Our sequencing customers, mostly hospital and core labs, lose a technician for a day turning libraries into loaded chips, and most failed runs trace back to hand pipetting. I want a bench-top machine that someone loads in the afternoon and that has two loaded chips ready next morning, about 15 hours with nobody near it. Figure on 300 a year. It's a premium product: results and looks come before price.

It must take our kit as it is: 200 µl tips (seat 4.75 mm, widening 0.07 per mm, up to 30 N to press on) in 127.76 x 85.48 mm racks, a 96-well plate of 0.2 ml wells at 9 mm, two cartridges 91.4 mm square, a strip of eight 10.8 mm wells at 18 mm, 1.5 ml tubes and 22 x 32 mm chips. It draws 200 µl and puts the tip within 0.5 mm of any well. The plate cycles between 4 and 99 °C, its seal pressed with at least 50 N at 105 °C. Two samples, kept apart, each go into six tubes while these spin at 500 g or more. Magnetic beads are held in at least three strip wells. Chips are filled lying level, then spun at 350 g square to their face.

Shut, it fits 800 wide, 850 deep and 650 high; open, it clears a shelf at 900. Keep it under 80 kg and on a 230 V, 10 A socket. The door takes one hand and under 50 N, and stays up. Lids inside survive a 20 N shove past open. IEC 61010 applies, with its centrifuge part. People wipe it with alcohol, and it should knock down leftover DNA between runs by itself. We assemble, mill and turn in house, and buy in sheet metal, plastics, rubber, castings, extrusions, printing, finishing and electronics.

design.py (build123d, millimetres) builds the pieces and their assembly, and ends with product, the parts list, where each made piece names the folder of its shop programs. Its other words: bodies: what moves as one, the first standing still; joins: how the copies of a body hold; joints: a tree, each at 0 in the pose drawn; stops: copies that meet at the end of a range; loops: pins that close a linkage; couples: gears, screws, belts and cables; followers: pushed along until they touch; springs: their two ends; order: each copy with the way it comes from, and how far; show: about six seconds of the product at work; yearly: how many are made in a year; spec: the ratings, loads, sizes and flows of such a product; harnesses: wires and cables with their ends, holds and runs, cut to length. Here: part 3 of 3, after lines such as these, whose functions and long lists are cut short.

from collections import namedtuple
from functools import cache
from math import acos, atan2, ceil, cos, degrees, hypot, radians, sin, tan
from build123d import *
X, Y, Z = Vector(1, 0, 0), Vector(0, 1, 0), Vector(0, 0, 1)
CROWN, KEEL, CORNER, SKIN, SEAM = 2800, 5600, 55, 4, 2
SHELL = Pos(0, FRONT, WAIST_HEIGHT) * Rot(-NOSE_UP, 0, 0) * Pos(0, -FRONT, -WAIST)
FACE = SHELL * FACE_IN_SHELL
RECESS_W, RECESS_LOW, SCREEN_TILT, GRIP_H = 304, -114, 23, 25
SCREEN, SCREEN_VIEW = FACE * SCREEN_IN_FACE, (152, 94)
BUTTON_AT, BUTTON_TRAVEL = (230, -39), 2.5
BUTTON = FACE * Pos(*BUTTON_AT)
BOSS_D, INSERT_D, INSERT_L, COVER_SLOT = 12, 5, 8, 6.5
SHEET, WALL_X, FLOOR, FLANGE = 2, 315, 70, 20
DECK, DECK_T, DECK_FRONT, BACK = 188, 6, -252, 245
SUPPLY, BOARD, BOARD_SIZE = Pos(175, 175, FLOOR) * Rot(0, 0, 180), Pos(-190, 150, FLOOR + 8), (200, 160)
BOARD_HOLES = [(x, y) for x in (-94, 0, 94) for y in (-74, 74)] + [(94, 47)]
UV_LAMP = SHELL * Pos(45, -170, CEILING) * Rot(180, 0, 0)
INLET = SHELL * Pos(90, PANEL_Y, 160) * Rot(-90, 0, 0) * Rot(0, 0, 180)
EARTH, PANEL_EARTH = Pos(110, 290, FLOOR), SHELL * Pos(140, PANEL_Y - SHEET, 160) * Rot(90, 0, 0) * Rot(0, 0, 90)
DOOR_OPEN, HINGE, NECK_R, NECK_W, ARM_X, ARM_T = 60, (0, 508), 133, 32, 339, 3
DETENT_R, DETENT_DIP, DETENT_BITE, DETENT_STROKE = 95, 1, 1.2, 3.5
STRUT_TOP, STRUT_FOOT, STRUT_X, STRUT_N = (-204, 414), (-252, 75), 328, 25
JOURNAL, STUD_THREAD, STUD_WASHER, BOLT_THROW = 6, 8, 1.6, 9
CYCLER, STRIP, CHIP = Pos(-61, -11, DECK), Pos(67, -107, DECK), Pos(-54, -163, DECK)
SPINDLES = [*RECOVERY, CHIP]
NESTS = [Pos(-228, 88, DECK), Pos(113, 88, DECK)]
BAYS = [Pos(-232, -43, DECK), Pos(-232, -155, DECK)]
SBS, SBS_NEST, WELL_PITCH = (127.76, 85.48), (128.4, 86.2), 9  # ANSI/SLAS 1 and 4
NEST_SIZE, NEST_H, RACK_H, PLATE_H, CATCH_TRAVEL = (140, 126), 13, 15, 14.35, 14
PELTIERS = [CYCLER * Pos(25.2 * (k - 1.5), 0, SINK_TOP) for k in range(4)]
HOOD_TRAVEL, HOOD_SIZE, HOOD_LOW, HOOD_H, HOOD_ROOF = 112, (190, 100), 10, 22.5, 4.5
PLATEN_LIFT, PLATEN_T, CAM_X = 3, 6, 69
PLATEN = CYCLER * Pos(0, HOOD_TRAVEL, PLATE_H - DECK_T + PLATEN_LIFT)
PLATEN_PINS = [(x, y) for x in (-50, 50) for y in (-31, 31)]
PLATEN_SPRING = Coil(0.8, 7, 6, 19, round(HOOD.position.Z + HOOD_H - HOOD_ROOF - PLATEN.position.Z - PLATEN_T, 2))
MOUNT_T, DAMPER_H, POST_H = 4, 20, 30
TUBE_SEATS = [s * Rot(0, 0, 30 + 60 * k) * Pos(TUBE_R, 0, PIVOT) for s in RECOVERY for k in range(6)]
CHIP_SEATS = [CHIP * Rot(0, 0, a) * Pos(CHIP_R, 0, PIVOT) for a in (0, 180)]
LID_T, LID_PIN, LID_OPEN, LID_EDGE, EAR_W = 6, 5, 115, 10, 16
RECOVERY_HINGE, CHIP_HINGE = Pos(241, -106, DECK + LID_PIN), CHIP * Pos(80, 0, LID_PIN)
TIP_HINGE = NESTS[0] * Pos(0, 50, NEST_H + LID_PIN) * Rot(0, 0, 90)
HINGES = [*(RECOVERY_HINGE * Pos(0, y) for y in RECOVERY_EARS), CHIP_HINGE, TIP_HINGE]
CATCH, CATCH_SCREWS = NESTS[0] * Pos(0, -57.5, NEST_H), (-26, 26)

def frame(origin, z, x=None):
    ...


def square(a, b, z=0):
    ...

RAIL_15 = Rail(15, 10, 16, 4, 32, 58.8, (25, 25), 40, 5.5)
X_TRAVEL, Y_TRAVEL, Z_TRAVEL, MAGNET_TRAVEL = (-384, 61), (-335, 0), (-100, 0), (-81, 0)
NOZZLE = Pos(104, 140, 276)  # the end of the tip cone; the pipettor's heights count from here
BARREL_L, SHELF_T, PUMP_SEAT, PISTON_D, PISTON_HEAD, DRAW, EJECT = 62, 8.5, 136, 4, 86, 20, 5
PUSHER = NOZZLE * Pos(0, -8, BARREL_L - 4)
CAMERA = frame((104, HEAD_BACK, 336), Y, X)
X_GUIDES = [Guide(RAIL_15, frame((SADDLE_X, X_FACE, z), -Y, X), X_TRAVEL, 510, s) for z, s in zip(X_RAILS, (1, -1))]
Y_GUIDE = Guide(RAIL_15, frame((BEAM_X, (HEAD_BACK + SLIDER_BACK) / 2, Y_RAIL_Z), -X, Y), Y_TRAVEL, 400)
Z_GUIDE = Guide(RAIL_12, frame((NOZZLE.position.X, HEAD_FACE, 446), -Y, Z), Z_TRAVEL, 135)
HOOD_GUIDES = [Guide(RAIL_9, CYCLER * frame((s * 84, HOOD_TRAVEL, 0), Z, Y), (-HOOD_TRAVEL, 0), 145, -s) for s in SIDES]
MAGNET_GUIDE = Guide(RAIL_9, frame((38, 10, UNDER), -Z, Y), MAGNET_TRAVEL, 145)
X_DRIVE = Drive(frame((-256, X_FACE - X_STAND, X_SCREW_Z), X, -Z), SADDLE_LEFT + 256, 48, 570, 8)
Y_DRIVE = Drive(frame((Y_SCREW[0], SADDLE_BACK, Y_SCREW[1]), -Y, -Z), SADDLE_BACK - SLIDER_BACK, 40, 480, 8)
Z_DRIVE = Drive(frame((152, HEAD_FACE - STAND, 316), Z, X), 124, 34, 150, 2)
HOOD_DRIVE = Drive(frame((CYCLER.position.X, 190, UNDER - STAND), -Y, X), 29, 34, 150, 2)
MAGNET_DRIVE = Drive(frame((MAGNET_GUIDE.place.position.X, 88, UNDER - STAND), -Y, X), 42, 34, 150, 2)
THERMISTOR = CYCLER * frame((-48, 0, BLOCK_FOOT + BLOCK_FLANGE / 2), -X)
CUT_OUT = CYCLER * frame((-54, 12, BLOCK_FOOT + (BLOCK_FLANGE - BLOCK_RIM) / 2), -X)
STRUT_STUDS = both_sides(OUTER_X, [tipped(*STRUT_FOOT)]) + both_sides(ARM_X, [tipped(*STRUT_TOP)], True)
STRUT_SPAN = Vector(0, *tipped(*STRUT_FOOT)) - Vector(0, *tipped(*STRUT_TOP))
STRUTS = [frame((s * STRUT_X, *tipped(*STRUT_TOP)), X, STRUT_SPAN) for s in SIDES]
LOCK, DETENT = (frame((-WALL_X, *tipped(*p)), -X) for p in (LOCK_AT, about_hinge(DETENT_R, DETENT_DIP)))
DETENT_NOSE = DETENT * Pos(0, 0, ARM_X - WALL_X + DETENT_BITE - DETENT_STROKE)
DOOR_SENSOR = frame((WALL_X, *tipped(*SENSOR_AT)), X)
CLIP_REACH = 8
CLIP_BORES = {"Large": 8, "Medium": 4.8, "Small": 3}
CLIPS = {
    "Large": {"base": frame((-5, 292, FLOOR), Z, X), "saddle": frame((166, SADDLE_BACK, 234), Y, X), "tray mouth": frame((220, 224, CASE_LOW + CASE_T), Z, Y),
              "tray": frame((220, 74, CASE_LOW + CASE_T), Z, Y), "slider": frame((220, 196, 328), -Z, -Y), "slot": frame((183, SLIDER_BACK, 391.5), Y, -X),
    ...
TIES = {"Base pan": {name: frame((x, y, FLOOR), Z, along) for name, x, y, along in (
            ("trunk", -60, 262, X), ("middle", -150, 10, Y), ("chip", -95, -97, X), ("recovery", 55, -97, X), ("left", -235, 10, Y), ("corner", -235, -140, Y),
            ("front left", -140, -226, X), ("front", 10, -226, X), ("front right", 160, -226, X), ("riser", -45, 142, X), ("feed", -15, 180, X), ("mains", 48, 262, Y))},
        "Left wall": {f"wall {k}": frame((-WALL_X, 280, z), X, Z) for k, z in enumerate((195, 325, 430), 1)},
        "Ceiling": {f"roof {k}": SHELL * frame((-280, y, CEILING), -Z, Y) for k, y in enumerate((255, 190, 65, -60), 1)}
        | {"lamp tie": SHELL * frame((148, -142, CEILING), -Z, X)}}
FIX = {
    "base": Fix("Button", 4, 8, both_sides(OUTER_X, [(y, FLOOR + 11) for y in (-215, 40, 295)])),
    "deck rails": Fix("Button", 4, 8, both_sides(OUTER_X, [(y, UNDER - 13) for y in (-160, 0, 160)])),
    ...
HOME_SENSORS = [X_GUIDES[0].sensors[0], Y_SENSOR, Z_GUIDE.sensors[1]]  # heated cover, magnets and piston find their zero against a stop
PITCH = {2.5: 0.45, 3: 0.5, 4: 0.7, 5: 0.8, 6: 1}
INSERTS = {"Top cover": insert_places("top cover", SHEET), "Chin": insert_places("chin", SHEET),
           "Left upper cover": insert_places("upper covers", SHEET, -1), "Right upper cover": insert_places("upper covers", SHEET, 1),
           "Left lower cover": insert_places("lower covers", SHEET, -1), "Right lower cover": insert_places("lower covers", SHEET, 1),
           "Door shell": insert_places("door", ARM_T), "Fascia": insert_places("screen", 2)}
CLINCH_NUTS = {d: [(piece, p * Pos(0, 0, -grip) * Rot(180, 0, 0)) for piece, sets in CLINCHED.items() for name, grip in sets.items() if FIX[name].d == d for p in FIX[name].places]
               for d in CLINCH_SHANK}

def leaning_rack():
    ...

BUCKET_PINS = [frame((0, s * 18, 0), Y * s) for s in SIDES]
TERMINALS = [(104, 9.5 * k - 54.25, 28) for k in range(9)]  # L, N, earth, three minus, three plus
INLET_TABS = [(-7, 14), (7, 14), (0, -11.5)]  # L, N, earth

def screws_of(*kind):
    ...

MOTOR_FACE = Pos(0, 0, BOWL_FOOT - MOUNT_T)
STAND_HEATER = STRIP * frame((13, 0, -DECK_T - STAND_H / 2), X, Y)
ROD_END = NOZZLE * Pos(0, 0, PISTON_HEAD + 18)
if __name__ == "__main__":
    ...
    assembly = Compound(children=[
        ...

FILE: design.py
        *screws_of("Cap", 3, 12),  # Cap screw M3x12
        *screws_of("Cap", 3, 14),  # Cap screw M3x14
        *screws_of("Cap", 3, 16),  # Cap screw M3x16
        *screws_of("Cap", 3, 30),  # Cap screw M3x30
        *screws_of("Cap", 3, 35),  # Cap screw M3x35
        *screws_of("Cap", 4, 25),  # Cap screw M4x25
        *screws_of("Cap", 4, 35),  # Cap screw M4x35
        *screws_of("Cap", 4, 45),  # Cap screw M4x45
        *screws_of("Cap", 5, 5),  # Cap screw M5x5
        *screws_of("Cap", 5, 6),  # Cap screw M5x6
        *screws_of("Cap", 5, 20),  # Cap screw M5x20
        *screws_of("Cap", 6, 10),  # Cap screw M6x10
    ])


# ---------------------------------------------------------------- product

PU, STEEL, ALU, ALU_SHEET, POM, STAINLESS = "cast polyurethane", "steel DC01", "aluminium 6061-T6", "aluminium 5052-H32", "acetal (POM)", "stainless steel 303"
WHITE, PALE, GREY, BLUE = "#e4e5e1 paint", "#ebe6ea paint", "#45484b paint", "#0b2585 paint"
MADE = {
    (PU, WHITE): ["Top cover", "Left upper cover", "Right upper cover", "Left lower cover", "Right lower cover", "Chin", "Door shell"],
    (PU, PALE): ["Door grip", "Head cover", "Beam cap"],
    (PU, GREY): ["Fascia", "Window frame"],
    (PU, BLUE): ["Door trim", "Chin trim"],
    ("PC", "clear"): ["Window"],
    (STEEL, PALE): ["Back wall", "Ceiling", "Beam roof", "Beam side"],
    (STEEL, "zinc steel"): ["Base pan", "Deck rail", "Rear panel"],
    ("mild steel S235", PALE): ["Left wall", "Right wall"],
    ("mild steel S235", "zinc steel"): ["Foot beam", "Spindle plate", "Motor bracket", "X motor bracket"],
    ("structural steel S355", PALE): ["Door arm"],
    ("stainless steel 304", "stainless steel"): ["Beam tray"],
    (ALU, PALE): ["Deck", "Recovery cover", "Chip cover", "Cycler hood", "Hinge block"],
    (ALU, "aluminium"): ["X plate", "Saddle", "X nut block", "Beam plate", "Y slider", "Head plate", "Pipettor frame", "Z nut arm", "Tip bracket", "Cartridge bay",
                         "Strip stand", "Magnet carrier", "Sample block", "Heated platen", "Hood arm", "Recovery rotor", "Chip rotor", "Chip bucket"],
    ("aluminium 6063-T6", "aluminium"): ["Heat sink"],
    (ALU_SHEET, "aluminium"): ["Bowl", "Drip shield"],
    (POM, "white plastic"): ["Tip nest", "Tip catch", "Screw steady", "Tube bucket", "Ejector sleeve"],
    ("PEEK", "#c9bda4 plastic"): ["Slinger", "Cover cam"],
    ("phenolic laminate", "#5a3a26 plastic"): ["Block retainer"],
    ("foam", "grey rubber"): ["Cycler gasket"],  # closed-cell silicone foam
    (STAINLESS, "stainless steel"): ["Door stud", "Strut stud", "Barrel", "Piston head"],
    ("spring steel", "steel"): ["Platen spring", "Ejector spring"],
    ("FR4", "green plastic"): ["Control board", "Light board"],
}


def thread(d, points, depth, male=False, pitch=None):
    return [{"male": male, "d": d, "pitch": pitch or PITCH[d], "from": list(p), "to": [*p[:2], p[2] + depth]} for p in points]


def unit(name, material, finish, grams, threads=(), **more):
    return {"bought": name, "material": material, "finish": finish, "grams": grams, "threads": list(threads), **more}


def rail_unit(prefix, guide):
    rail = guide.rail
    name = f"profile rail and carriage miniature {rail.width}, {'long' if rail == RAIL_15 else 'standard'}, cut to {guide.length}"
    return {f"{prefix} rail": unit(name, "bearing steel", "ground steel", round(0.007 * rail.width * rail.height * guide.length)),
            f"{prefix} carriage": unit(name, "bearing steel", "ground steel", round(0.003 * rail.car_w * rail.car_l * rail.total), thread(3, square(*rail.holes, rail.total), -4))}


def drive_unit(prefix, drive):
    return {f"{prefix} motor": unit(drive.name, "laminated steel", "black paint", 7 * drive.body, thread(3, square(31, 31), -4.5)),
            f"{prefix} lead screw": unit(drive.name, "stainless steel 304", "steel", drive.length / 3, thread(8, [(0, 0, 3)], drive.length - 3, True, 2)),
            f"{prefix} nut": unit(drive.name, "brass", "brass", 14, thread(8, [(0, 0, 1.5)], -15, pitch=2))}


ORIGIN = [(0, 0, 0)]
STRUT_NAME = f"gas spring with eyes 6/15, stroke 250, length 585, {STRUT_N} N"  # filled to order
LOCK_NAME, BUTTON_NAME = "locking solenoid 24 V 8 W, sprung bolt, stroke 9", "lit blue standby key M16, 24 V, with 3-way socket"
SPINDLE_NAME, PUMP_NAME = "brushless servo motor 42 x 40, 24 V 30 W, 4000 rpm, with drive and encoder", "captive stepper linear actuator NEMA 11, 0.5 A, stroke 25, 80 N"
FAN_NAME, DETENT_NAME = "seven-blade cooling fan 120 mm, 24 V 8 W", "ball plunger M16 x 33, socket, steel, 50 to 110 N"
BOUGHT = {
    **{f"{head} screw M{d}x{length}": {"bought": f"{'ISO4762' if head == 'Cap' else 'ISO7380'} M{d}x{length}"} for head, d, length, _ in FIX.values()},
    **{name: {"bought": size} for name, size in {
        "Foot nut": "ISO4032 M10", "Stud nut": "ISO4035 M6", "Barrel nut": "ISO4035 M12x1", "Earth nut": "ISO4032 M4", "Insert": "INSERT M4x8", "E-clip": "DIN6799 5",
        "Platen pin": "ISO2338 4x24", "Cam pin": "ISO2338 4x16", "Bucket pin": "ISO2338 3x8",
        "Piston seal": "ORING 4x1.5", "Set screw": "ISO4026 M4x6", "Magnet": "MAGNET 10x3", "Cover pad": "FOOT 8x2",
        "Standoff": "STANDOFF M3x10", "Clinch nut M3": "CLINCH M3", "Clinch nut M4": "CLINCH M4", "Detent nut": "ISO4035 M16", "Slinger screw": "ISO4026 M3x8"}.items()},
    "Piston": {"bought": "ISO2338 4x60", "material": STAINLESS},
    "Hinge pin": unit("hardened dowel pin ISO8734, 3 x 28", "hardened steel", "steel", 1.55),
    **rail_unit("X", X_GUIDES[0]), **rail_unit("Y", Y_GUIDE), **rail_unit("Z", Z_GUIDE), **rail_unit("Short", MAGNET_GUIDE),
    **drive_unit("X", X_DRIVE), **drive_unit("Y", Y_DRIVE), **drive_unit("Short", Z_DRIVE),
    "Foot": unit("levelling foot, fixed base M10 x 70, base 40, 150 kg", "zinc steel", "black plastic", 60, thread(10, [(0, 0, 12)], 70, True, 1.5)),
    "Touchscreen": unit("touch panel computer 7 inch, open frame, 24 V 8 W", "glass", "#55657c plastic", 320),
    "Power switch": unit(BUTTON_NAME, "stainless steel 304", "stainless steel", 14, thread(16, ORIGIN, -15, True, 1)),
    "Power button": unit(BUTTON_NAME, "PC", "#8d92ff plastic", 2),
    "Power switch nut": unit(BUTTON_NAME, "brass", "nickel", 2, thread(16, ORIGIN, 3, pitch=1)),
    "Gas spring tube": unit(STRUT_NAME, "mild steel S235", "light grey paint", 130),
    "Gas spring rod": unit(STRUT_NAME, "steel C45", "chrome", 70),
    "Door lock": unit(LOCK_NAME, "zinc steel", "zinc steel", 95, thread(12, ORIGIN, 21, True, 1)),  # held back until the sensor finds the door shut
    "Lock bolt": unit(LOCK_NAME, "stainless steel 420", "steel", 9),
    "Door sensor": unit("inductive sensor M12 x 45 with cable, non-flush, 4 mm, PNP 24 V", "brass", "nickel", 28, thread(12, [(0, 0, 17)], -40, True, 1)),
    "Detent": unit(DETENT_NAME, "mild steel", "blackened steel", 39.5, thread(16, ORIGIN, -33, True, 2)),
    "Detent ball": unit(DETENT_NAME, "hardened steel", "steel", 4.1),
    "Stud washer": unit("large or penny washer ISO7093 M6, 18 x 1.6, zinc steel", "steel", "zinc steel", 2.8),
    "Catch screw": unit("stainless shoulder screw, shoulder 4 x 6, M3 x 6", "steel", "steel", 2, thread(3, ORIGIN, -6, True)),
    "Ejector pusher": unit("stainless shoulder screw, shoulder 4 x 25, M3 x 6", "steel", "steel", 4, thread(3, ORIGIN, -6, True)),
    "Ball plunger": unit("ball plunger M5 x 12, slot, steel, 6 to 12 N", "steel", "steel", 1.3, thread(5, ORIGIN, -12, True)),
    "Stand heater": unit("silicone heating mat 24 V 25 W, with thermistor and thermal fuse", "silicone", "#b5502e rubber", 7),
    "Cover heater": unit("silicone heating mat 24 V 50 W, with thermistor and thermal fuse", "silicone", "#b5502e rubber", 13),
    "Peltier module": unit("Peltier module 25 x 72 x 4, 24 V 2 A, for cycling", "alumina", "white plastic", 28),
    "Disc spring": unit("disc spring DIN 2093 A, 8 x 4.2 x 0.4, 210 N", "spring steel", "blackened steel", 0.11, flexible=True),  # nested cones, drawn flat
    "Stand washer": unit("insulating washer 4.3 x 9 x 1, glass epoxy", "FR4", "#b9c48a plastic", 0.1),
    "Thermal fuse": unit("thermal fuse 130 C, 1 A, 2 x 9", "alumina", "white plastic", 0.2),
    "Wave washer": unit("wave spring washer 4 x 9 x 0.1, for 4 mm shaft, 5 N", "spring steel", "bright steel", 0.04, flexible=True),
    "Thermistor": unit("NTC thermistor probe 10k, 1.5 x 17", "stainless steel 304", "stainless steel", 0.2),
    "Fan": unit(FAN_NAME, "PBT-GF30", "black plastic", 170),
    "Fan rotor": unit(FAN_NAME, "PBT-GF30", "dark grey plastic", 110),
    "Damper post": unit("hexagon standoff M6 x 30, 10 across flats, brass", "brass", "brass", 16, thread(6, ORIGIN, POST_H)),
    "Damper": unit("rubber buffer mount 20 x 20 M6, stud 18 mm and tapped hole", "rubber NR", "black rubber", 18, thread(6, ORIGIN, -18, True) + thread(6, [(0, 0, DAMPER_H)], -7)),
    "Spindle motor": unit(SPINDLE_NAME, "steel", "black paint", 280, thread(3, square(22, 22), -6)),
    "Spindle shaft": unit(SPINDLE_NAME, "stainless steel 420", "steel", 14),
    "Home sensor": unit("inductive sensor 6 x 7 x 16, end face, 1.6 mm, NPN 24 V", "PBT-GF30", "black plastic", 2),
    "Camera": unit("barcode camera module 30 x 30, serial, 24 V 1 W", "aluminium", "black paint", 35),
    "Pump motor": unit(PUMP_NAME, "laminated steel", "black paint", 150, thread(2.5, square(23, 23), -4.5)),
    "Pump rod": unit(PUMP_NAME, STAINLESS, "steel", 11, thread(3, ORIGIN, -5, True)),
    "Power supply": unit("enclosed power supply 24 V 600 W, 25 A, 225 x 124 x 41", "aluminium", "aluminium", 980, thread(4, square(150, 50), 4)),
    "Mains inlet": unit("IEC appliance inlet with switch and fuse, C14, 10 A, screwed", "PA6", "black plastic", 30),
    "UV lamp": unit("UV-C LED lamp module 275 nm, 24 V 5 W", "aluminium", "grey paint", 45),
    **{f"{size} cable clip": unit(f"nylon P-clip {d} mm, 8 wide, M3", "PA6", "black plastic", 0.5) for size, d in CLIP_BORES.items()},
    "Tip rack": unit("tip rack, 96 places, SBS footprint", "PP", "#6d5560 plastic", 26, prop=True),
    "Tip": unit("pipette tip 200", "PP medical", "#e8e8e0 plastic", 0.3, prop=True),
    "PCR plate": unit("PCR plate, 96 wells, skirted", "PP medical", "#e8e8e0 plastic", 20, prop=True),
    "Cartridge": unit("reagent cartridge, 24 wells", "PP medical", "white plastic", 70, prop=True),
    "Enrichment strip": unit("enrichment strip, 8 wells", "PP medical", "white plastic", 15, prop=True),
    "Recovery tube": unit("recovery tube 1.5 ml", "PP medical", "#e8e8e0 plastic", 1, prop=True),
    "Chip": unit("sequencing chip 22 x 32", "alumina", "black plastic", 4, prop=True),
    "Chip adapter": unit("chip loading adapter with snap tabs", "PP medical", "white plastic", 3, prop=True),
}


def named(piece, *numbers):
    return [f"{piece}-{k}" for k in numbers]


def first(piece, count):
    return named(piece, *range(1, count + 1))


def screws(*sets):
    """The names of the copies in these sets."""
    found, counts = {}, {}
    for name, fix in FIX.items():
        before = counts.get(fix[:3], 0)
        counts[fix[:3]] = before + len(fix.places)
        found[name] = named("{} screw M{}x{}".format(*fix), *range(before + 1, counts[fix[:3]] + 1))
    return [copy for name in sets for copy in found[name]]


def inserts(name):
    return [f"Insert-{k}" for k, owner in enumerate((n for n, places in INSERTS.items() for _ in places), 1) if owner == name]


def way(place, axis=Z):
    return [round(v, 6) for v in (place * Pos(axis)).position - place.position]


def point(place, *offset):
    return [round(v, 3) for v in (place * Pos(*offset or (0, 0, 0))).position]


def joint(name, kind, on, place, axis=Z, span=None, **more):
    """Each joint moves the body of its own name."""
    return {"name": name, "type": kind, "on": on, "moves": name, "at": point(place), "axis": way(place, axis), **({"range": list(span)} if span else {}), **more}


def put(copies, side=Z, travel=60, *then, **more):
    """The way in, told backward: out along side, then the further moves."""
    path = {"path": [list(Vector(side) * travel), *map(list, then)]} if then else {"from": list(side), "travel": travel}
    return {"put": copies if isinstance(copies, list) else [copies], **path, **more}


def fasten(*sets, then=(), **more):
    steps = []
    for name in sets:
        ways = [way(p) for p in FIX[name].places]
        for side in dict.fromkeys(map(tuple, ways)):
            steps.append(put([s for s, w in zip(screws(name), ways) if tuple(w) == side], side, FIX[name].length + 2 + 30 * (name == "door"), *then, **more))
    return steps


def group(name, steps, side=Z, travel=200, *then):
    return [{"group": name, "steps": steps}, put(f"@{name}", side, travel, *then)]


def cast(name):
    return [{"put": [f"{name}-1"]}, *[put(copy, way(place), 10) for copy, place in zip(inserts(name), INSERTS[name])]]


def hang(name, side):
    return group(name.lower(), cast(name), side)


CLINCHES = [(f"Clinch nut M{d}-{k}", f"{piece}-{1 + (piece == 'Deck rail' and place.position.X > 0)}", place)
            for d, nuts in CLINCH_NUTS.items() for k, (piece, place) in enumerate(nuts, 1)]


def nutted(sheet):
    """A sheet with its nuts pressed in."""
    return [{"put": [sheet]}, *[put(nut, way(place), 5) for nut, owner, place in CLINCHES if owner == sheet]]


def clips(*names):
    """Each clip and its screw."""
    copies = {name: f"{size} cable clip-{k}" for size, places in CLIPS.items() for k, name in enumerate(places, 1)}
    return [copy for name in names for copy in (copies[name], *screws(f"{name} clip"))]


def clip_on(*names):
    return [put(copy, way(FIX[f"{name} clip"].places[0]), 20) for name in names for copy in clips(name)]


def motor(prefix, k=1):
    return [f"{prefix} {part}-{k}" for part in ("motor", "lead screw", "nut")]


def rails(name, prefix, guides, start=1):
    """The carriages are pushed off the screw holes while the rails are screwed down."""
    aside = {f"{prefix} carriage-{k}": list(guide.off_screws) for k, guide in enumerate(guides, start)}
    return [put([copy.replace("carriage", "rail"), copy], way(guides[0].place)) for copy in aside] + fasten(name, aside=aside)


# name, the body that carries it, guide, drive, prefix of its units, numbers of the carriage and the motor
AXES = [("x", "frame", X_GUIDES[1], X_DRIVE, "X", 2, 1), ("y", "x", Y_GUIDE, Y_DRIVE, "Y", 1, 1), ("z", "y", Z_GUIDE, Z_DRIVE, "Z", 1, 1),
        ("hood", "frame", HOOD_GUIDES[1], HOOD_DRIVE, "Short", 2, 2), ("magnet", "frame", MAGNET_GUIDE, MAGNET_DRIVE, "Short", 3, 3)]
TURNS = {name: -360 / drive.lead * Vector(way(drive.place)).dot(Vector(way(guide.place, X))) for name, _, guide, drive, *_ in AXES}  # degrees a mm


def go(**axes):
    """A move of the gantry, the heated cover or the magnets, in mm."""
    return {f"{name} screw": round(mm * TURNS[name], 1) for name, mm in axes.items()}


def over(place, x=0, y=0):
    to = (place * Pos(x, y)).position - NOZZLE.position
    return go(x=to.X, y=to.Y)


GANTRY_ASIDE, DOOR_UP = go(x=-250), {"bolt": -BOLT_THROW, "door": DOOR_OPEN}
# The recovery cover is shut, with the gantry aside, before x runs its whole way; the pipettor comes down only over a station
FIRST = {"x": {**GANTRY_ASIDE, "recovery cover": -LID_OPEN}, "z": go(y=NESTS[1].position.Y - NOZZLE.position.Y)}
BODIES = {
    "frame": ["Base pan-1"],
    "door": ["Door shell-1", *inserts("Door shell"), "Door trim-1", "Window frame-1", "Window-1", "Door grip-1", *first("Door arm", 2), *screws("door"),
             *named("Strut stud", 3, 4), *named("Stud nut", 7, 8), *named("E-clip", 7, 8)],
    "bolt": ["Lock bolt-1"], "detent": ["Detent ball-1"], "button": ["Power button-1"], "fan": ["Fan rotor-1"],
    "x": ["Saddle-1", *first("X carriage", 2), "X nut-1", "X nut block-1", "Beam plate-1", "Y rail-1", "Y motor-1", "Screw steady-2", "Home sensor-2", "Beam roof-1",
          "Beam tray-1", "Beam side-1", "Beam cap-1", *clips("saddle", "y motor", "tray mouth", "tray"), *[nut for nut, sheet, _ in CLINCHES if sheet == "Beam tray-1"],
          *screws("saddle", "x block", "x nut", "beam", "y rail", "y stops", "y motor", "y steady", "y sensor", "beam roof", "beam tray", "beam side", "beam cap")],
    "y": ["Y slider-1", "Y carriage-1", "Y nut-1", "Head plate-1", "Head cover-1", "Camera-1", "Z rail-1", "Short motor-1", "Motor bracket-1", "Home sensor-3",
          *clips("slider", "slot", "head", "pump", "z sensor"), *screws("slider", "y nut", "head", "head cover", "z rail", "z stops", "z bracket", "z motor", "z sensor", "camera")],
    "z": ["Pipettor frame-1", "Z carriage-1", "Short nut-1", "Z nut arm-1", "Barrel-1", "Piston seal-1", "Pump motor-1", "Ejector spring-1", *screws("z slide", "z arm", "z nut", "pump", "barrel")],
    "piston": ["Piston-1", "Piston head-1", "Pump rod-1"], "ejector": ["Ejector sleeve-1", "Ejector pusher-1"],
    "hood": ["Cycler hood-1", "Hood arm-1", *first("Short carriage", 2), "Short nut-2", *clips("hood"), *first("Platen spring", 4), *screws("hood", "hood arm", "hood nut")],
    "platen": ["Heated platen-1", "Cover heater-1", *first("Platen pin", 4), *first("Cam pin", 2)],
    "magnet": ["Magnet carrier-1", "Short carriage-3", "Short nut-3", *first("Magnet", 4), *screws("carrier", "magnet nut")],
    "recovery cover": ["Recovery cover-1"], "chip cover": ["Chip cover-1"], "tip bracket": ["Tip bracket-1"], "tip catch": ["Tip catch-1"],
    **{f"rotor {k}": [f"Recovery rotor-{k}", f"Spindle shaft-{k}", f"Set screw-{k}", f"Slinger-{k}", f"Slinger screw-{k}"] for k in (1, 2)},
    "rotor 3": ["Chip rotor-1", "Spindle shaft-3", "Set screw-3"],
    **{f"tube bucket {k}": [f"Tube bucket-{k}"] for k in range(1, 13)},
    "tube bucket 8": ["Tube bucket-8", "Recovery tube-1"], "tube bucket 11": ["Tube bucket-11", "Recovery tube-2"],
    **{f"chip bucket {k}": [f"Chip bucket-{k}", *named("Bucket pin", 2 * k - 1, 2 * k), f"Chip-{k}", f"Chip adapter-{k}"] for k in (1, 2)},
    **{f"{body} {k}": [f"{piece}-{k}"] for k in (1, 2) for body, piece in (("strut", "Gas spring tube"), ("strut rod", "Gas spring rod"))},
    "empty rack": ["Tip rack-2"], "plate": ["PCR plate-1"], "strip": ["Enrichment strip-1"], "cartridge": ["Cartridge-1"],
}
JOINTS = [
    joint("door", "hinge", "frame", SHELL * Pos(0, *HINGE), -X, (0, DOOR_OPEN), after={"bolt": -BOLT_THROW}, holds_by=["Gas spring tube-1", "Gas spring rod-1"]),
    *[joint(f"strut {k}", "hinge", "door", place) for k, place in enumerate(STRUTS, 1)],
    *[joint(f"strut rod {k}", "slide", f"strut {k}", place, X) for k, place in enumerate(STRUTS, 1)],
    joint("bolt", "slide", "frame", LOCK, Z, (-BOLT_THROW, 0)),
    joint("detent", "slide", "frame", DETENT_NOSE, Z, (-DETENT_STROKE, 0)),
    joint("button", "slide", "frame", BUTTON, -Z, (0, BUTTON_TRAVEL)),
    joint("fan", "hinge", "frame", CYCLER * Pos(0, 0, FLOOR - DECK + 20)),
    joint("recovery cover", "hinge", "frame", RECOVERY_HINGE, Y, (-LID_OPEN, 0), after=GANTRY_ASIDE, holds_by="hand"),
    joint("chip cover", "hinge", "frame", CHIP_HINGE, Y, (0, LID_OPEN), holds_by="hand"),
    joint("tip bracket", "hinge", "frame", TIP_HINGE, Y, (0, LID_OPEN), after={"tip catch": CATCH_TRAVEL}, holds_by="hand"),
    joint("tip catch", "slide", "frame", CATCH, X, (0, CATCH_TRAVEL), holds_by=["Wave washer-1", "Tip catch-1"]),
    *[joint(f"rotor {k}", "hinge", "frame", place * MOTOR_FACE) for k, place in enumerate(SPINDLES, 1)],
    *[joint(f"tube bucket {k + 1}", "hinge", f"rotor {k // 6 + 1}", place, -Y, (0, 90), lifts_off=True, holds_by="load") for k, place in enumerate(TUBE_SEATS)],
    *[joint(f"chip bucket {k}", "hinge", "rotor 3", place, -Y, (0, 90), lifts_off=True, holds_by="load") for k, place in enumerate(CHIP_SEATS, 1)],
]
STOPS = [("door", 0, "Door arm-1", "Door stud-2"), ("door", DOOR_OPEN, "Door arm-1", "Door stud-2"),
         ("recovery cover", 0, "Recovery cover-1", "Hinge block-1"), ("recovery cover", -LID_OPEN, "Recovery cover-1", "Cover pad-1"),
         ("chip cover", LID_OPEN, "Chip cover-1", "Hinge block-3"), ("chip cover", 0, "Chip cover-1", "Cover pad-2"),
         ("tip bracket", LID_OPEN, "Tip bracket-1", "Hinge block-4"),
         ("tip catch", 0, "Tip catch-1", "Catch screw-1"), ("tip catch", CATCH_TRAVEL, "Tip catch-1", "Catch screw-1")]
COUPLES = []
for name, on, guide, drive, prefix, car, k in AXES:
    _, lead_screw, nut = motor(prefix if drive.lead == 8 else "Short", k)
    BODIES[f"{name} screw"] = [lead_screw]
    JOINTS += [joint(name, "slide", on, guide.place * Pos(0, 0, guide.rail.height), X, guide.travel),
               joint(f"{name} screw", "hinge", on, drive.place, Z, sorted(v * TURNS[name] for v in guide.travel), after=FIRST.get(name, {}))]
    COUPLES.append({"follows": name, "drive": f"{name} screw", "ratio": 1 / TURNS[name], "starts": drive.lead // 2, "between": [nut, lead_screw]})
    STOPS += [(name, at, f"{prefix} carriage-{car}", stop) for at, stop in zip(guide.travel, screws(f"{name} stops"))]
JOINTS += [
    joint("piston", "slide", "z", ROD_END, Z, (-EJECT, DRAW), holds_by=["Pump rod-1", "Pump motor-1"]),
    joint("ejector", "slide", "z", NOZZLE * Pos(0, 0, 35), Z, (-EJECT, 0)),
    joint("platen", "slide", "hood", PLATEN, Z, (-PLATEN_LIFT, 0)),  # it lands on the plate; without one it sinks 1 mm more, onto the cams
    joint("empty rack", "slide", "frame", Pos(leaning_rack().position), Vector(1, 0, 4).normalized(), (0, 260), loose=True, after=GANTRY_ASIDE),
    joint("plate", "slide", "frame", CYCLER, Z, (0, 240), loose=True, after=DOOR_UP),
    joint("strip", "slide", "frame", STRIP, Z, (0, 36), loose=True, after=DOOR_UP),
    joint("cartridge", "slide", "frame", BAYS[0], Z, (0, 36), loose=True, after=DOOR_UP),
]
JOINS = [
    *[[f"{name}-1", insert, "overmould"] for name in INSERTS for insert in inserts(name)],  # the resin is cast round them
    *[[f"{a}-1", f"{b}-1", "glue"] for a, b in (
        ("Door trim", "Door shell"), ("Window frame", "Door shell"), ("Window", "Window frame"), ("Door grip", "Window frame"), ("Chin trim", "Chin"),
        ("Fascia", "Chin"),
        ("Stand heater", "Strip stand"), ("Cover heater", "Heated platen"), ("Thermistor", "Sample block"), ("Thermal fuse", "Sample block"), ("Cycler gasket", "Heat sink"))],
    *[[copy, "Magnet carrier-1", "glue"] for copy in first("Magnet", 4)],
    *[[copy, "Deck-1", "glue"] for copy in first("Cover pad", 2)],  # self-adhesive
    *[[f"Standoff-{k}", "Base pan-1" if k <= len(BOARD_HOLES) else "Ceiling-1", "press"] for k in range(1, 12)],
    *[[nut, sheet, "press"] for nut, sheet, _ in CLINCHES],
    *[[f"Hinge pin-{k}", f"Hinge block-{k}", "press"] for k in range(1, 5)],
    *[[copy, "Heated platen-1", "press"] for copy in first("Platen pin", 4) + first("Cam pin", 2)],
    *[[f"Bucket pin-{k + 1}", f"Chip bucket-{k // 2 + 1}", "press"] for k in range(4)],
    *[[f"Chip adapter-{k}", f"Chip bucket-{k}", "snap"] for k in (1, 2)],
    *[[copy, "Tip rack-1", "rests"] for copy in first("Tip", 8)],
    ["Recovery tube-1", "Tube bucket-8", "rests"], ["Recovery tube-2", "Tube bucket-11", "rests"], ["Cartridge-2", "Cartridge bay-2", "rests"],
    ["Piston-1", "Piston head-1", "press"],
]
OUT = -Y * 700
# Tips, tubes and chips go in with their holders, though it is the user who loads them; set screws are tightened once their hub is on its shaft
ORDER = [
    *nutted("Base pan-1"), put(first("Standoff", len(BOARD_HOLES)), -Z, 15), put(first("Foot beam", 2), -Z),
    *[step for k in range(1, 5) for step in group(f"foot {k}", [{"put": [f"Foot-{k}"]}, put(f"Foot nut-{k}")], -Z, 30)], put(named("Foot nut", 5, 6, 7, 8)),
    put("Power supply-1"), put("Control board-1"), put(["Fan-1", "Fan rotor-1"]), *fasten("supply", "board", "fan", "earth"), put("Earth nut-1"), put("Earth nut-2"),
    *clip_on("base"), put(first("Damper post", 5)), *fasten("posts"), put(first("Damper", 5)),
    *group("centrifuges", [
        {"put": ["Spindle plate-1"]}, *[put([f"Spindle motor-{k}", f"Spindle shaft-{k}"], -Z) for k in (1, 2, 3)], put(first("Bowl", 3)), *fasten("spindles"),
        *[step for k in (1, 2, 3) for step in group(f"rotor {k}", [{"put": BODIES[f"rotor {k}"][:1]}, put(f"Set screw-{k}", X)])],
        put(first("Slinger", 2)), put(first("Slinger screw", 2), -Y, 16, Z * 60), put(first("Tube bucket", 12)), put(first("Recovery tube", 2)),
        *[step for k in (1, 2) for step in group(f"chip bucket {k}", [
            {"put": [f"Chip bucket-{k}"]}, *[put(f"Bucket pin-{2 * k - 1 + i}", way(CHIP_SEATS[k - 1] * p)) for i, p in enumerate(BUCKET_PINS)],
            put(f"Chip-{k}"), put(f"Chip adapter-{k}")])]]),
    *fasten("dampers"),
    put("Left wall-1", -X), *group("right wall", nutted("Right wall-1"), X), *fasten("base"),
    *[step for k in (1, 2) for step in group(f"deck rail {k}", nutted(f"Deck rail-{k}"), Z, 400)], *fasten("deck rails"),
    put(["Door lock-1", "Lock bolt-1"], X, 35), put("Barrel nut-1", -X), put("Door sensor-1", X), put("Barrel nut-3", -X, 25), put("Barrel nut-2", X),
    *group("deck", [
        {"put": ["Deck-1"]}, *clip_on("cycler", "peltier", "magnet", "loop", "stand"), put(first("Cartridge bay", 2), -Z), put(first("Ball plunger", 2), X, 12), *fasten("bays"),
        put(first("Tip nest", 2)), put(first("Cover cam", 2)), put(first("Cover pad", 2)), *fasten("nests", "cams"), put("Tip rack-1"), put(first("Tip", 8)),
        put("Block retainer-1", -Z), *group("block", [{"put": ["Sample block-1"]}, put(["Thermistor-1", "Thermal fuse-1"], -X)], -Z), put("Cycler gasket-1", -Z),
        *[put(copy, -Z) for copy in first("Peltier module", 4)], put("Heat sink-1", -Z), put(first("Disc spring", 4), -Z), put(named("Disc spring", 5, 6, 7, 8), -Z), *fasten("stack"),
        *[step for piece, numbers in (("Recovery cover", (1, 2)), ("Chip cover", (3,)), ("Tip bracket", (4,))) for step in group(piece.lower(), [
            {"put": [f"{piece}-1"]}, put(named("Hinge block", *numbers), -Z),
            *[put(f"Hinge pin-{k}", way(HINGES[k - 1], Y * (-1) ** k), 35) for k in numbers]])],
        *fasten("hinges", "tip hinge"), put("Tip catch-1"), put(first("Wave washer", 2)), put(first("Catch screw", 2)),
        *rails("hood rails", "Short", HOOD_GUIDES), *rails("magnet rail", "Short", [MAGNET_GUIDE], 3), put(named("Motor bracket", 2, 3), -Z),
        *fasten("hood stops", "magnet stops", "hood bracket", "magnet bracket"),
        *group("platen", [{"put": ["Heated platen-1"]}, put(first("Platen pin", 4)), put("Cam pin-1", -X), put("Cam pin-2", X), put("Cover heater-1")]),
        put(first("Platen spring", 4)), put("Cycler hood-1"), *fasten("hood"),
        *group("hood arm", [{"put": ["Hood arm-1"]}, *clip_on("hood")], -Z), *fasten("hood arm"),
        put(motor("Short", 2), Y, 200), *fasten("hood motor"), *fasten("hood nut", then=[-Z * 80]),
        *group("carrier", [{"put": ["Magnet carrier-1"]}, put(first("Magnet", 4), X)], -Z), *fasten("carrier"),
        put(motor("Short", 3), Y, 350), *fasten("magnet motor"), *fasten("magnet nut", then=[-Z * 80]),
        put(first("Stand washer", 2), -Z), *group("stand", [{"put": ["Strip stand-1"]}, put("Stand heater-1", X)], -Z), *fasten("stand"),
        put("Drip shield-1", -Z), *fasten("drip shield")], Z, 450),
    *fasten("deck", then=[Z * 25, OUT]), *group("back wall", nutted("Back wall-1"), Z, 400), *fasten("back wall"),
    *group("x axis", [
        {"put": ["X plate-1"]}, *rails("x rails", "X", X_GUIDES), put(["X motor bracket-1", "Home sensor-1"], -Y), *fasten("x stops", "x bracket", "x sensor"),
        *group("saddle", [{"put": ["Saddle-1"]}, put("X nut block-1", -Y), *fasten("x block"), *clip_on("saddle", "y motor")], -Y), *fasten("saddle"),
        put(motor("X"), -X, 600), *fasten("x motor", "x nut"), put("Screw steady-1", X)], Y, 150),
    *fasten("x plate", "x steady"),
    *group("beam", [
        {"put": ["Beam plate-1"]}, *rails("y rail", "Y", [Y_GUIDE]), put("Home sensor-2", -X), *fasten("y stops", "y sensor"),
        *group("slider", [{"put": ["Y slider-1"]}, *clip_on("slider", "slot")], -X), *fasten("slider"),
        *group("tray", [*nutted("Beam tray-1"), *clip_on("tray", "tray mouth")], -Z), *fasten("beam tray")], -Y, 600),
    *fasten("beam"), put(motor("Y"), Y, 560), *fasten("y motor"), *fasten("y nut", then=[Y * 6, -X * 100, OUT]), put("Screw steady-2", -Y), *fasten("y steady"),
    *group("head", [
        {"put": ["Head plate-1"]}, *rails("z rail", "Z", [Z_GUIDE]), put(["Motor bracket-1", "Home sensor-3"], -Y), put("Camera-1", Y),
        *fasten("z stops", "z bracket", "z sensor", "camera"), *clip_on("head", "pump", "z sensor"),
        *group("pipettor", [
            {"put": ["Pipettor frame-1"]}, *group("barrel", [{"put": ["Barrel-1"]}, put("Piston seal-1")], -Z), put("Z nut arm-1", X), *fasten("barrel", "z arm"),
            put("Ejector sleeve-1", -Z, 70), put("Ejector spring-1", -Y), put("Ejector pusher-1", Z, 33, -Y * 40)], -Y), *fasten("z slide"),
        *group("pump", [{"put": ["Pump motor-1", "Pump rod-1"]}, *group("piston", [{"put": ["Piston head-1"]}, put("Piston-1", -Z)], -Z)]), *fasten("pump"),
        put(motor("Short", 1), -Z, 200), *fasten("z motor", "z nut")], -Y, 500),
    *fasten("head"), put("Head cover-1", -Y, 500), put("Beam side-1", -Y, 500), *fasten("beam side", then=[OUT]),
    put("Beam roof-1", -Y, 500), put("Beam cap-1", -Y), *fasten("head cover", "beam roof", "beam cap"),
    *group("ceiling", [*nutted("Ceiling-1"), put(named("Standoff", 8, 9, 10, 11), way(SHELL)), put(["Light board-1", "UV lamp-1"], way(SHELL, -Z)), *fasten("light", "uv lamp")]),
    *fasten("ceiling"), put(["Detent-1", "Detent ball-1"], -X), put("Detent nut-1", -X), put("Detent nut-2", X, 20, -Z * 60, OUT),
    *[step for k, out in ((1, -X), (2, X)) for step in (
        put([*named("Door stud", 2 * k - 1, 2 * k), f"Strut stud-{k}"], out),
        put(named("Stud washer", 2 * k - 1, 2 * k), -out, 20, OUT), put(named("Stud nut", 2 * k - 1, 2 * k, 4 + k), -out, 10),
        *group(f"door arm {k}", [{"put": [f"Door arm-{k}"]}, put(f"Strut stud-{k + 2}", -out), put(f"Stud nut-{k + 6}", out),
                                 put([f"Gas spring tube-{k}", f"Gas spring rod-{k}"], -out), put(f"E-clip-{k + 6}", way(STRUT_STUDS[k + 1], -X), 15)], out),
        put(named("E-clip", 2 * k - 1, 2 * k, 4 + k), way(STRUT_STUDS[k - 1], -X), 15))],
    *hang("Left lower cover", -X), *hang("Right lower cover", X), *fasten("lower covers", then=[-OUT]),
    *group("rear panel", [*nutted("Rear panel-1"), put("Mains inlet-1", way(INLET)), *fasten("inlet", "panel earth"),
                          put("Earth nut-3", way(PANEL_EARTH)), put("Earth nut-4", way(PANEL_EARTH))], Y), *fasten("rear panel"),  # its earth lead goes between these nuts
    *hang("Left upper cover", -X), *hang("Right upper cover", X), *hang("Top cover", way(SHELL)), *fasten("upper covers", "top cover", then=[OUT]),
    *group("chin", [*cast("Chin"), put("Chin trim-1", way(FACE))], -Y), *fasten("chin", then=[OUT]),
    *group("fascia", [*cast("Fascia"), put("Touchscreen-1", way(SCREEN, -Z)), *fasten("screen"),
                      put(["Power switch-1", "Power button-1"], way(FACE)), put("Power switch nut-1", way(FACE, -Z))], way(FACE)),
    put(["PCR plate-1", "Enrichment strip-1", *first("Cartridge", 2)], Z, 60, OUT),
    put("Tip rack-2", -X, 10, OUT, turn={"at": point(leaning_rack(), SBS[0] / 2, 0), "axis": [0, 1, 0], "angle": 18}),
    *group("door", [*cast("Door shell"), put("Door trim-1", way(FACE))], way(FACE)), *fasten("door", then=[OUT]),
    *group("window", [{"put": ["Window frame-1"]}, put("Door grip-1", way(FACE, -Z)), put("Window-1", way(FACE))], way(FACE)),
]


# ---------------------------------------------------------------- wiring

def coils(axis):
    return [f"{axis}_{end}" for end in ("1A", "1B", "2A", "2B")]


BUS = ["+24V", "GND", "BUS_A", "BUS_B"]
# Each harness: its socket on the control board, and each unit with the place where its wires leave it and their nets
LOOMS = {
    "Gantry": ("J3", {
        "Y motor-1": (Y_DRIVE.place * frame((0, -21.15, -9), -Y), coils("Y")),
        "Home sensor-2": (HOME_SENSORS[1] * frame((16, 0, 3), X, Y), ["+24V", "GND", "Y_HOME"]),
        "Short motor-1": (Z_DRIVE.place * frame((0, 21.15, -22), Y, X), coils("Z")),
        "Home sensor-3": (HOME_SENSORS[2] * frame((4, -3.5, 3), -Y, X), ["+24V", "GND", "Z_HOME"]),
        "Camera-1": (CAMERA * frame((0, -11, 18), -Y, X), BUS),
        "Pump motor-1": (NOZZLE * frame((6, -5, PUMP_SEAT + 45), Z, Y), coils("PUMP"))}),
    "Rear": ("J4", {
        "X motor-1": (X_DRIVE.place * frame((21.15, -8, -30), X, Y), coils("X")),
        "Home sensor-1": (HOME_SENSORS[0] * frame((16, 0, 3), X, Y), ["+24V", "GND", "X_HOME"]),
        "Light board-1": (None, ["+24V", "LIGHT", "DOOR_SHUT", "UV"])}),
    "Cycler": ("J5", {
        **{f"Peltier module-{k}": (place * frame((0, -48, 0.8), -Y, X), ["TEC_A", "TEC_B"]) for k, place in enumerate(PELTIERS, 1)},
        "Thermistor-1": (THERMISTOR * Pos(0, 0, 17), ["BLOCK_NTC", "GND"]),
        "Cover heater-1": (PLATEN * frame((-22, 25, PLATEN_T + 0.8), Y, X), ["+24V", "COVER_HEAT", "COVER_NTC", "GND"]),
        "Short motor-2": (HOOD_DRIVE.place * frame((-21.15, 0, -22), -X, Y), coils("HOOD")),
        "Thermal fuse-1": (CUT_OUT * Pos(0, 0, 9), ["CUT_OUT", "GND"])}),
    "Centrifuges": ("J6", {
        f"Spindle motor-{k}": (place * MOTOR_FACE * frame(side * 21 - Z * 32, side), [*BUS, "DOOR_SHUT"]) for k, (place, side) in enumerate(zip(SPINDLES, (-X, -X, Y)), 1)}),
    "Front": ("J7", {
        "Fan-1": (CYCLER * frame((-60, 20, FLOOR - DECK + 30), -X, Y), ["+24V", "FAN"]),
        "Door lock-1": (LOCK * frame((0, 0, -40), -Z), ["+24V", "LOCK"]),
        "Touchscreen-1": (SCREEN * frame((-50, 0, -SKIN - INSERT_L - 2), -Z, X), BUS),
        "Power switch-1": (BUTTON * frame((0, 0, -26), -Z, X), ["+24V", "GND", "BUTTON"]),
        "Door sensor-1": (DOOR_SENSOR * frame((0, 0, -23), -Z), ["+24V", "GND", "DOOR"])}),
    "Enrichment": ("J8", {
        "Short motor-3": (MAGNET_DRIVE.place * frame((0, 0, -MAGNET_DRIVE.body), -Z, X), coils("MAGNET")),
        "Stand heater-1": (STAND_HEATER * frame((60, 0, 0.8), X, Y), ["+24V", "STAND_HEAT", "STAND_NTC", "GND"])}),
}

RUNS = {  # the first of each is its trunk, bundled with ties
    "Gantry": [["plug", 115, [-115, 245, 95], "trunk", 145, [15, 264, 76], [25, 290, 76], "base", 465, [-70, 300, 84], [-112, 300, 150], [-60, 300, 220], [60, 300, 226], "saddle",
                125, [200, 298, 226], [212, 270, 242], "tray mouth", 155, "tray", 330, [212, 25, 252], [212, -5, 286], [212, 30, 322], "slider",
                120, [206, 222, 326], [196, 228, 350], [195, 228, 392], "slot", 110, [150, 226, 404], [126, 214, 414], [120, 196, 404], "head", 46, "Camera-1"],
               ["saddle", 135, [190, 296, 228], [200, 279, 236], [205, 279, 262], "y motor", 110, [186, 280, 360], [170, 290, 388], "Y motor-1"],
               ["tray mouth", 105, [220, 204, 262], [226, 226, 300], "Home sensor-2"],
               ["head", 115, [135, 200, 330], "Short motor-1"],
               ["head", 115, [112, 200, 362], [100, 202, 400], "z sensor", 130, [92, 194, 462], [80, 180, 470], [100, 164, 474], [130, 166, 472], "Home sensor-3"],
               ["head", 175, [110, 205, 358], [92, 218, 400], [84, 206, 446], "pump", 195, [83, 163, 378], [82, 135, 420], [92, 135, 473], "Pump motor-1"]],
    "Rear": [["plug", 160, [-300, 265, 145], "wall 1", 135, "wall 2", 110, "wall 3", 115, [-300, 305, 490], "roof 1", 70, "roof 2", 130, "roof 3", 130, "roof 4", 150, "Light board-1"],
             ["wall 1", 100, "X motor-1"], ["wall 1", 120, [-290, 290, 246], "Home sensor-1"]],
    "Cycler": [["plug", 125, "cycler", 115, [-154, -50, 176], "peltier", 55, "Peltier module-1"], ["peltier", 80, "Peltier module-2"], ["peltier", 105, "Peltier module-3"],
               ["peltier", 135, "Peltier module-4"], ["cycler", 45, "Thermistor-1"], ["cycler", 55, "Thermal fuse-1"], ["plug", 195, [-130, 180, 140], "Short motor-2"],
               ["cycler", 130, [-152, 90, 178], "loop", 150, [-92, 125, 130], "hood", 70, [-76, 162, 202], "Cover heater-1"]],
    "Centrifuges": [["plug", 115, [-130, 64, 110], [-148, 40, 80], "middle", 155, [-145, -80, 74], "chip", 155, "recovery", 115, "Spindle motor-1"], ["recovery", 130, "Spindle motor-2"], ["chip", 75, "Spindle motor-3"]],
    "Front": [["plug", 110, [-235, 64, 110], [-235, 40, 80], "left", 155, "corner", 165, [-215, -215, 74], "front left", 155, "front", 155, "front right", 185, [245, -238, 100], [266, -220, 138], "Door sensor-1"],
              ["left", 140, [-200, -15, 90], "Fan-1"], ["corner", 95, "Door lock-1"], ["front left", 180, "Touchscreen-1"], ["front right", 180, "Power switch-1"]],
    "Enrichment": [["plug", 90, [-85, 134, 108], "riser", 135, [-15, 142, 125], "magnet", 50, "Short motor-3"], ["magnet", 150, [40, 146, 178], [55, 120, 179.5], "stand", 100, "Stand heater-1"]],
}
SOCKETS = {"Touchscreen-1": "JST XH 4", "Power switch-1": "JST PH 3"}
LAID_AFTER = {"Gantry": "@head", "Rear": "@ceiling", "Cycler": "@stand", "Centrifuges": "@centrifuges", "Front": "Barrel nut-2", "Enrichment": "@stand"}
COLOURS, CABLE_D = ("red", "black", "green", "yellow", "blue"), {3: 2.6, 4: 2.9, 5: 3.2}
HOLDS = {**{name: {"by": clips(name)[0], "at": point(place, 0, CLIP_REACH, CLIP_BORES[size] / 2 + 1), "along": way(place, X)}
            for size, places in CLIPS.items() for name, place in places.items()},
         **{name: {"tie": f"{piece}-1", "at": point(place, 0, 0, 4.8 if name == "trunk" else 3.5), "along": way(place, X)} for piece, ties in TIES.items() for name, place in ties.items()}}


def end(copy, by, place):
    return {"on": copy, "by": by, "at": point(place), "out": way(place), "row": way(place, X)} if place else {"board": copy, "ref": "J1"}


def harness(name, after, ends, runs, wires, cables=()):
    return {"name": name, "after": after, "ends": ends, "holds": {key: hold for key, hold in HOLDS.items() if any(key in run for run in runs)},
            "runs": [{"via": runs[0], "cover": "ties"}, *runs[1:]] if cables else runs, "wires": wires, "cables": list(cables)}


def loom(name):
    """Heaters and units with two leads have loose wires; each of the others has a cable of its own."""
    socket, units = LOOMS[name]
    ends = {"plug": {"board": "Control board-1", "ref": socket, "after": LAID_AFTER[name].replace("@stand", "@deck")}}
    wires, cables, used = [], [], 0
    for copy, (place, nets) in units.items():
        ends[copy] = end(copy, SOCKETS.get(copy, "lead"), place)
        cores = [[net, str(used + k), str(k), colour, 2 if "TEC" in net or "HEAT" in net else 1] for k, (net, colour) in enumerate(zip(nets, COLOURS), 1)]
        used += len(nets)
        if len(nets) in CABLE_D and "heater" not in copy:
            cables.append({"kind": f"{len(nets)}x0.14 thin-wall FEP robot cable", "d": CABLE_D[len(nets)], "from": "plug", "to": copy, "cores": cores})
        else:
            wires += [[net, f"plug.{a}", f"{copy}.{b}", f"AWG26 silicone {colour}", amps] for net, a, b, colour, amps in cores]
    return harness(name, LAID_AFTER[name], ends, RUNS[name], wires, cables)


SUPPLY_ENDS = [end("Power supply-1", "fork", SUPPLY * frame(p, X, Z)) for p in TERMINALS]
INLET_ENDS = [end("Mains inlet-1", "spade 4.8", INLET * frame((*p, -25), -Z, Y)) for p in INLET_TABS]
EARTH_ENDS = [end(f"Earth nut-{k}", "ring M4", place * frame((0, 0, 3.2), -X, Z)) for k, place in ((1, EARTH), (3, PANEL_EARTH))]
HARNESSES = [
    *map(loom, LOOMS),
    harness("Mains", "Earth nut-1", {**dict(zip(("l", "n", "pe"), INLET_ENDS)), **dict(zip(("psu l", "psu n", "psu pe"), SUPPLY_ENDS)), **dict(zip(("stud", "panel"), EARTH_ENDS))},
            [["l", 160, "mains", 53, "psu l"], ["n", 150, "mains", 65, "psu n"], ["pe", 165, "mains", 70, "psu pe"], ["stud", 70, "mains"], ["panel", 190, "mains"]],
            [["L", "l.1", "psu l.1", "0.75 mm2 brown", 5], ["N", "n.1", "psu n.1", "0.75 mm2 blue", 5],
             *[["PE", "stud.1", f"{other}.1", "0.75 mm2 green-yellow"] for other in ("pe", "psu pe", "panel")]]),
    harness("Supply", "Earth nut-1", {"board": {"board": "Control board-1", "ref": "J1"}, "minus": SUPPLY_ENDS[5], "plus": SUPPLY_ENDS[6]},
            [["board", 80, "feed", 85, "plus"], ["feed", 85, "minus"]], [["+IN", "board.1", "plus.1", "2.5 mm2 red", 16], ["GND", "board.2", "minus.1", "2.5 mm2 black", 16]]),
    harness("UV lamp", "UV lamp-1", {"plug": {"board": "Light board-1", "ref": "J2"}, "lamp": end("UV lamp-1", "lead", UV_LAMP * frame((14, -10, 4), -Y, X))},
            [["plug", 75, [172, -110, 508], [164, -122, 530], "lamp tie", 100, "lamp"]], [["DOOR_SHUT", "plug.1", "lamp.1", "AWG26 silicone red", 0.2], ["UV", "plug.2", "lamp.2", "AWG26 silicone blue", 0.2]]),
]

# ---------------------------------------------------------------- routine work

def act(name, moves, grip, at, by, *curve):
    return {"act": name, "joint": moves, "from": curve[0][0], "to": curve[-1][0], "grip": grip, "at": at, "hold": "Base pan-1", "by": by, "curve": curve, "source": "worked"}


ACTS = [
    act("key press", "button", "Power button-1", point(BUTTON, 0, 0, 2.3), ["the switch's own spring"], (0, 2), (1.5, 4), (BUTTON_TRAVEL, 3)),
    act("door", "door", "Door grip-1", point(FACE, 0, GRIP_H, -15), [*first("Gas spring rod", 2), "their gas pressure", ["Detent ball-1", "Door arm-1"]],
        (0, 8), (3, 3), (53, 2), (54, 14), (56, 4), (58, 4), (DOOR_OPEN, 0)),
    act("lift", "empty rack", "Tip rack-2", point(leaning_rack(), 20, -SBS[1] / 2, 8), [], (0, 0.26), (40, 0.26)),
    act("slide the tip catch", "tip catch", "Tip catch-1", point(CATCH, -6, 0, 9), [[f"Wave washer-{k}", "Tip catch-1"] for k in (1, 2)], (0, 4), (CATCH_TRAVEL, 3)),
    act("raise the tip bracket", "tip bracket", "Tip bracket-1", point(TIP_HINGE, -90, -45, 0), [], (0, 0.25), (90, 0), (LID_OPEN, -0.1)),
    act("plate in nest", "plate", "PCR plate-1", point(CYCLER, 0, -41, 4), [], (30, -0.2), (0, -0.2)),
    act("press the cartridge home", "cartridge", "Cartridge-1", point(BAYS[0], 40, 0, 8), [["Ball plunger-1", "Cartridge-1"], "the plunger's own spring"], (36, -0.7), (15, -0.7), (14, 5), (12, 2), (0, 2)),
    {"act": "tube from hole", "mate": "tube 1.5", "hold": "Tube bucket-7", "by": [], "curve": [(0, 0.1), (40, 0.02)], "source": "worked"},
    act("shut the recovery cover", "recovery cover", "Recovery cover-1", point(RECOVERY_HINGE * Rot(0, LID_OPEN, 0), -135, -60, 0), [], (0, 0.9), (-25, 0), (-LID_OPEN, -2)),
    act("seat the enrichment strip", "strip", "Enrichment strip-1", point(STRIP, 0, -83, 8), [], (36, -0.15), (0, -0.15)),
    act("raise the chip cover", "chip cover", "Chip cover-1", point(CHIP_HINGE, -155, -15, 0), [], (0, 1.2), (90, 0), (LID_OPEN, -0.5)),
    act("try a chip bucket's swing", "chip bucket 1", "Chip bucket-1", point(CHIP_SEATS[0], -12, 20, 3.5), [], (0, 0), (90, 0.15)),
]

product = {
    "name": "Template preparation robot for sequencing",
    "yearly": 300,
    "pieces": {**{name: {"folder": name.lower().replace(" ", "_"), "material": material, "finish": finish} for (material, finish), names in MADE.items() for name in names}, **BOUGHT},
    "bodies": BODIES,
    "joins": JOINS,
    "joints": JOINTS,
    "stops": [{"joint": name, "at": at, "between": pair} for name, at, *pair in STOPS],
    "loops": [{"between": [f"strut rod {k}", "frame"], "at": point(place, STRUT_SPAN.length, 0), "axis": [1, 0, 0]} for k, place in enumerate(STRUTS, 1)],
    "couples": COUPLES,
    "followers": [{"joint": name, "between": pair, "toward": toward} for name, toward, *pair in (
        ("platen", -1, "Cam pin-1", "Cover cam-1"), ("platen", -1, "Cam pin-2", "Cover cam-2"),
        ("ejector", 1, "Ejector pusher-1", "Piston head-1"), ("detent", 1, "Detent ball-1", "Door arm-1"))],
    "springs": [{"copy": "Ejector spring-1", "from": ["z", point(PUSHER, 0, 0, 4 + SHELF_T)], "to": ["ejector", point(PUSHER, 0, 0, 25)]},
                *[{"copy": f"Platen spring-{k}", "from": ["hood", point(PLATEN, *p, PLATEN_T + PLATEN_SPRING.fitted)], "to": ["platen", point(PLATEN, *p, PLATEN_T)]}
                  for k, p in enumerate(PLATEN_PINS, 1)]],
    "order": ORDER,
    "harnesses": HARNESSES,
    "show": [{"light": True, "seconds": 0.2}] + [{"move": move, "seconds": seconds} for seconds, move in (
        (0.1, {"bolt": -BOLT_THROW}), (0.9, {"door": DOOR_OPEN}), (0.8, {"door": 0}), (0.1, {"bolt": 0}),
        (0.9, over(BAYS[0], 9, 9)), (0.3, go(z=-75)), (0.2, {"piston": DRAW}), (0.3, go(z=0)),
        (0.5, over(CYCLER, 4.5, 4.5)), (0.3, go(z=-75)), (0.2, {"piston": 0}), (0.3, go(z=0)),
        (1.2, {**over(CHIP, 29), **go(hood=-HOOD_TRAVEL, magnet=MAGNET_TRAVEL[0]), "fan": 720, "rotor 3": 720, "chip bucket 1": 90, "chip bucket 2": 90}))],
    "spec": {
        "size": [710, 735, 584], "grams": 67000, "volts": 230, "watts": 500, "rpm": 3000, "rcf": 560, "range_c": [4, 99],
        "hot": {"Cover heater-1": 105, "Stand heater-1": 65},
        "mates": [["Tip nest-2", "SBS nest"], ["Sample block-1", "pitch 9"], ["Sample block-1", "tube 0.2 hole"], ["Barrel-1", "tip cone 200"], ["Tube bucket-7", "tube 1.5 hole"]],
        "wetted": ["Tip-1", "PCR plate-1", "Cartridge-1", "Recovery tube-1", "Enrichment strip-1", "Chip adapter-1", "Slinger-1"], "meets": ["water", "ethanol"],
        "work": [{"drive": f"{name} screw", "by": "motor", "out": name, "travel": guide.travel[1] - guide.travel[0], "newtons": 75 if name == "hood" else 30, "rated": 8 * drive.body}
                 for name, _, guide, drive, *_ in AXES],
        "loads": [{"on": "Barrel-1", "newtons": 30, "way": [0, 0, 1], "at": point(NOZZLE)}, {"joint": "door", "newtons": 50}],
        "acts": ACTS,
    },
}
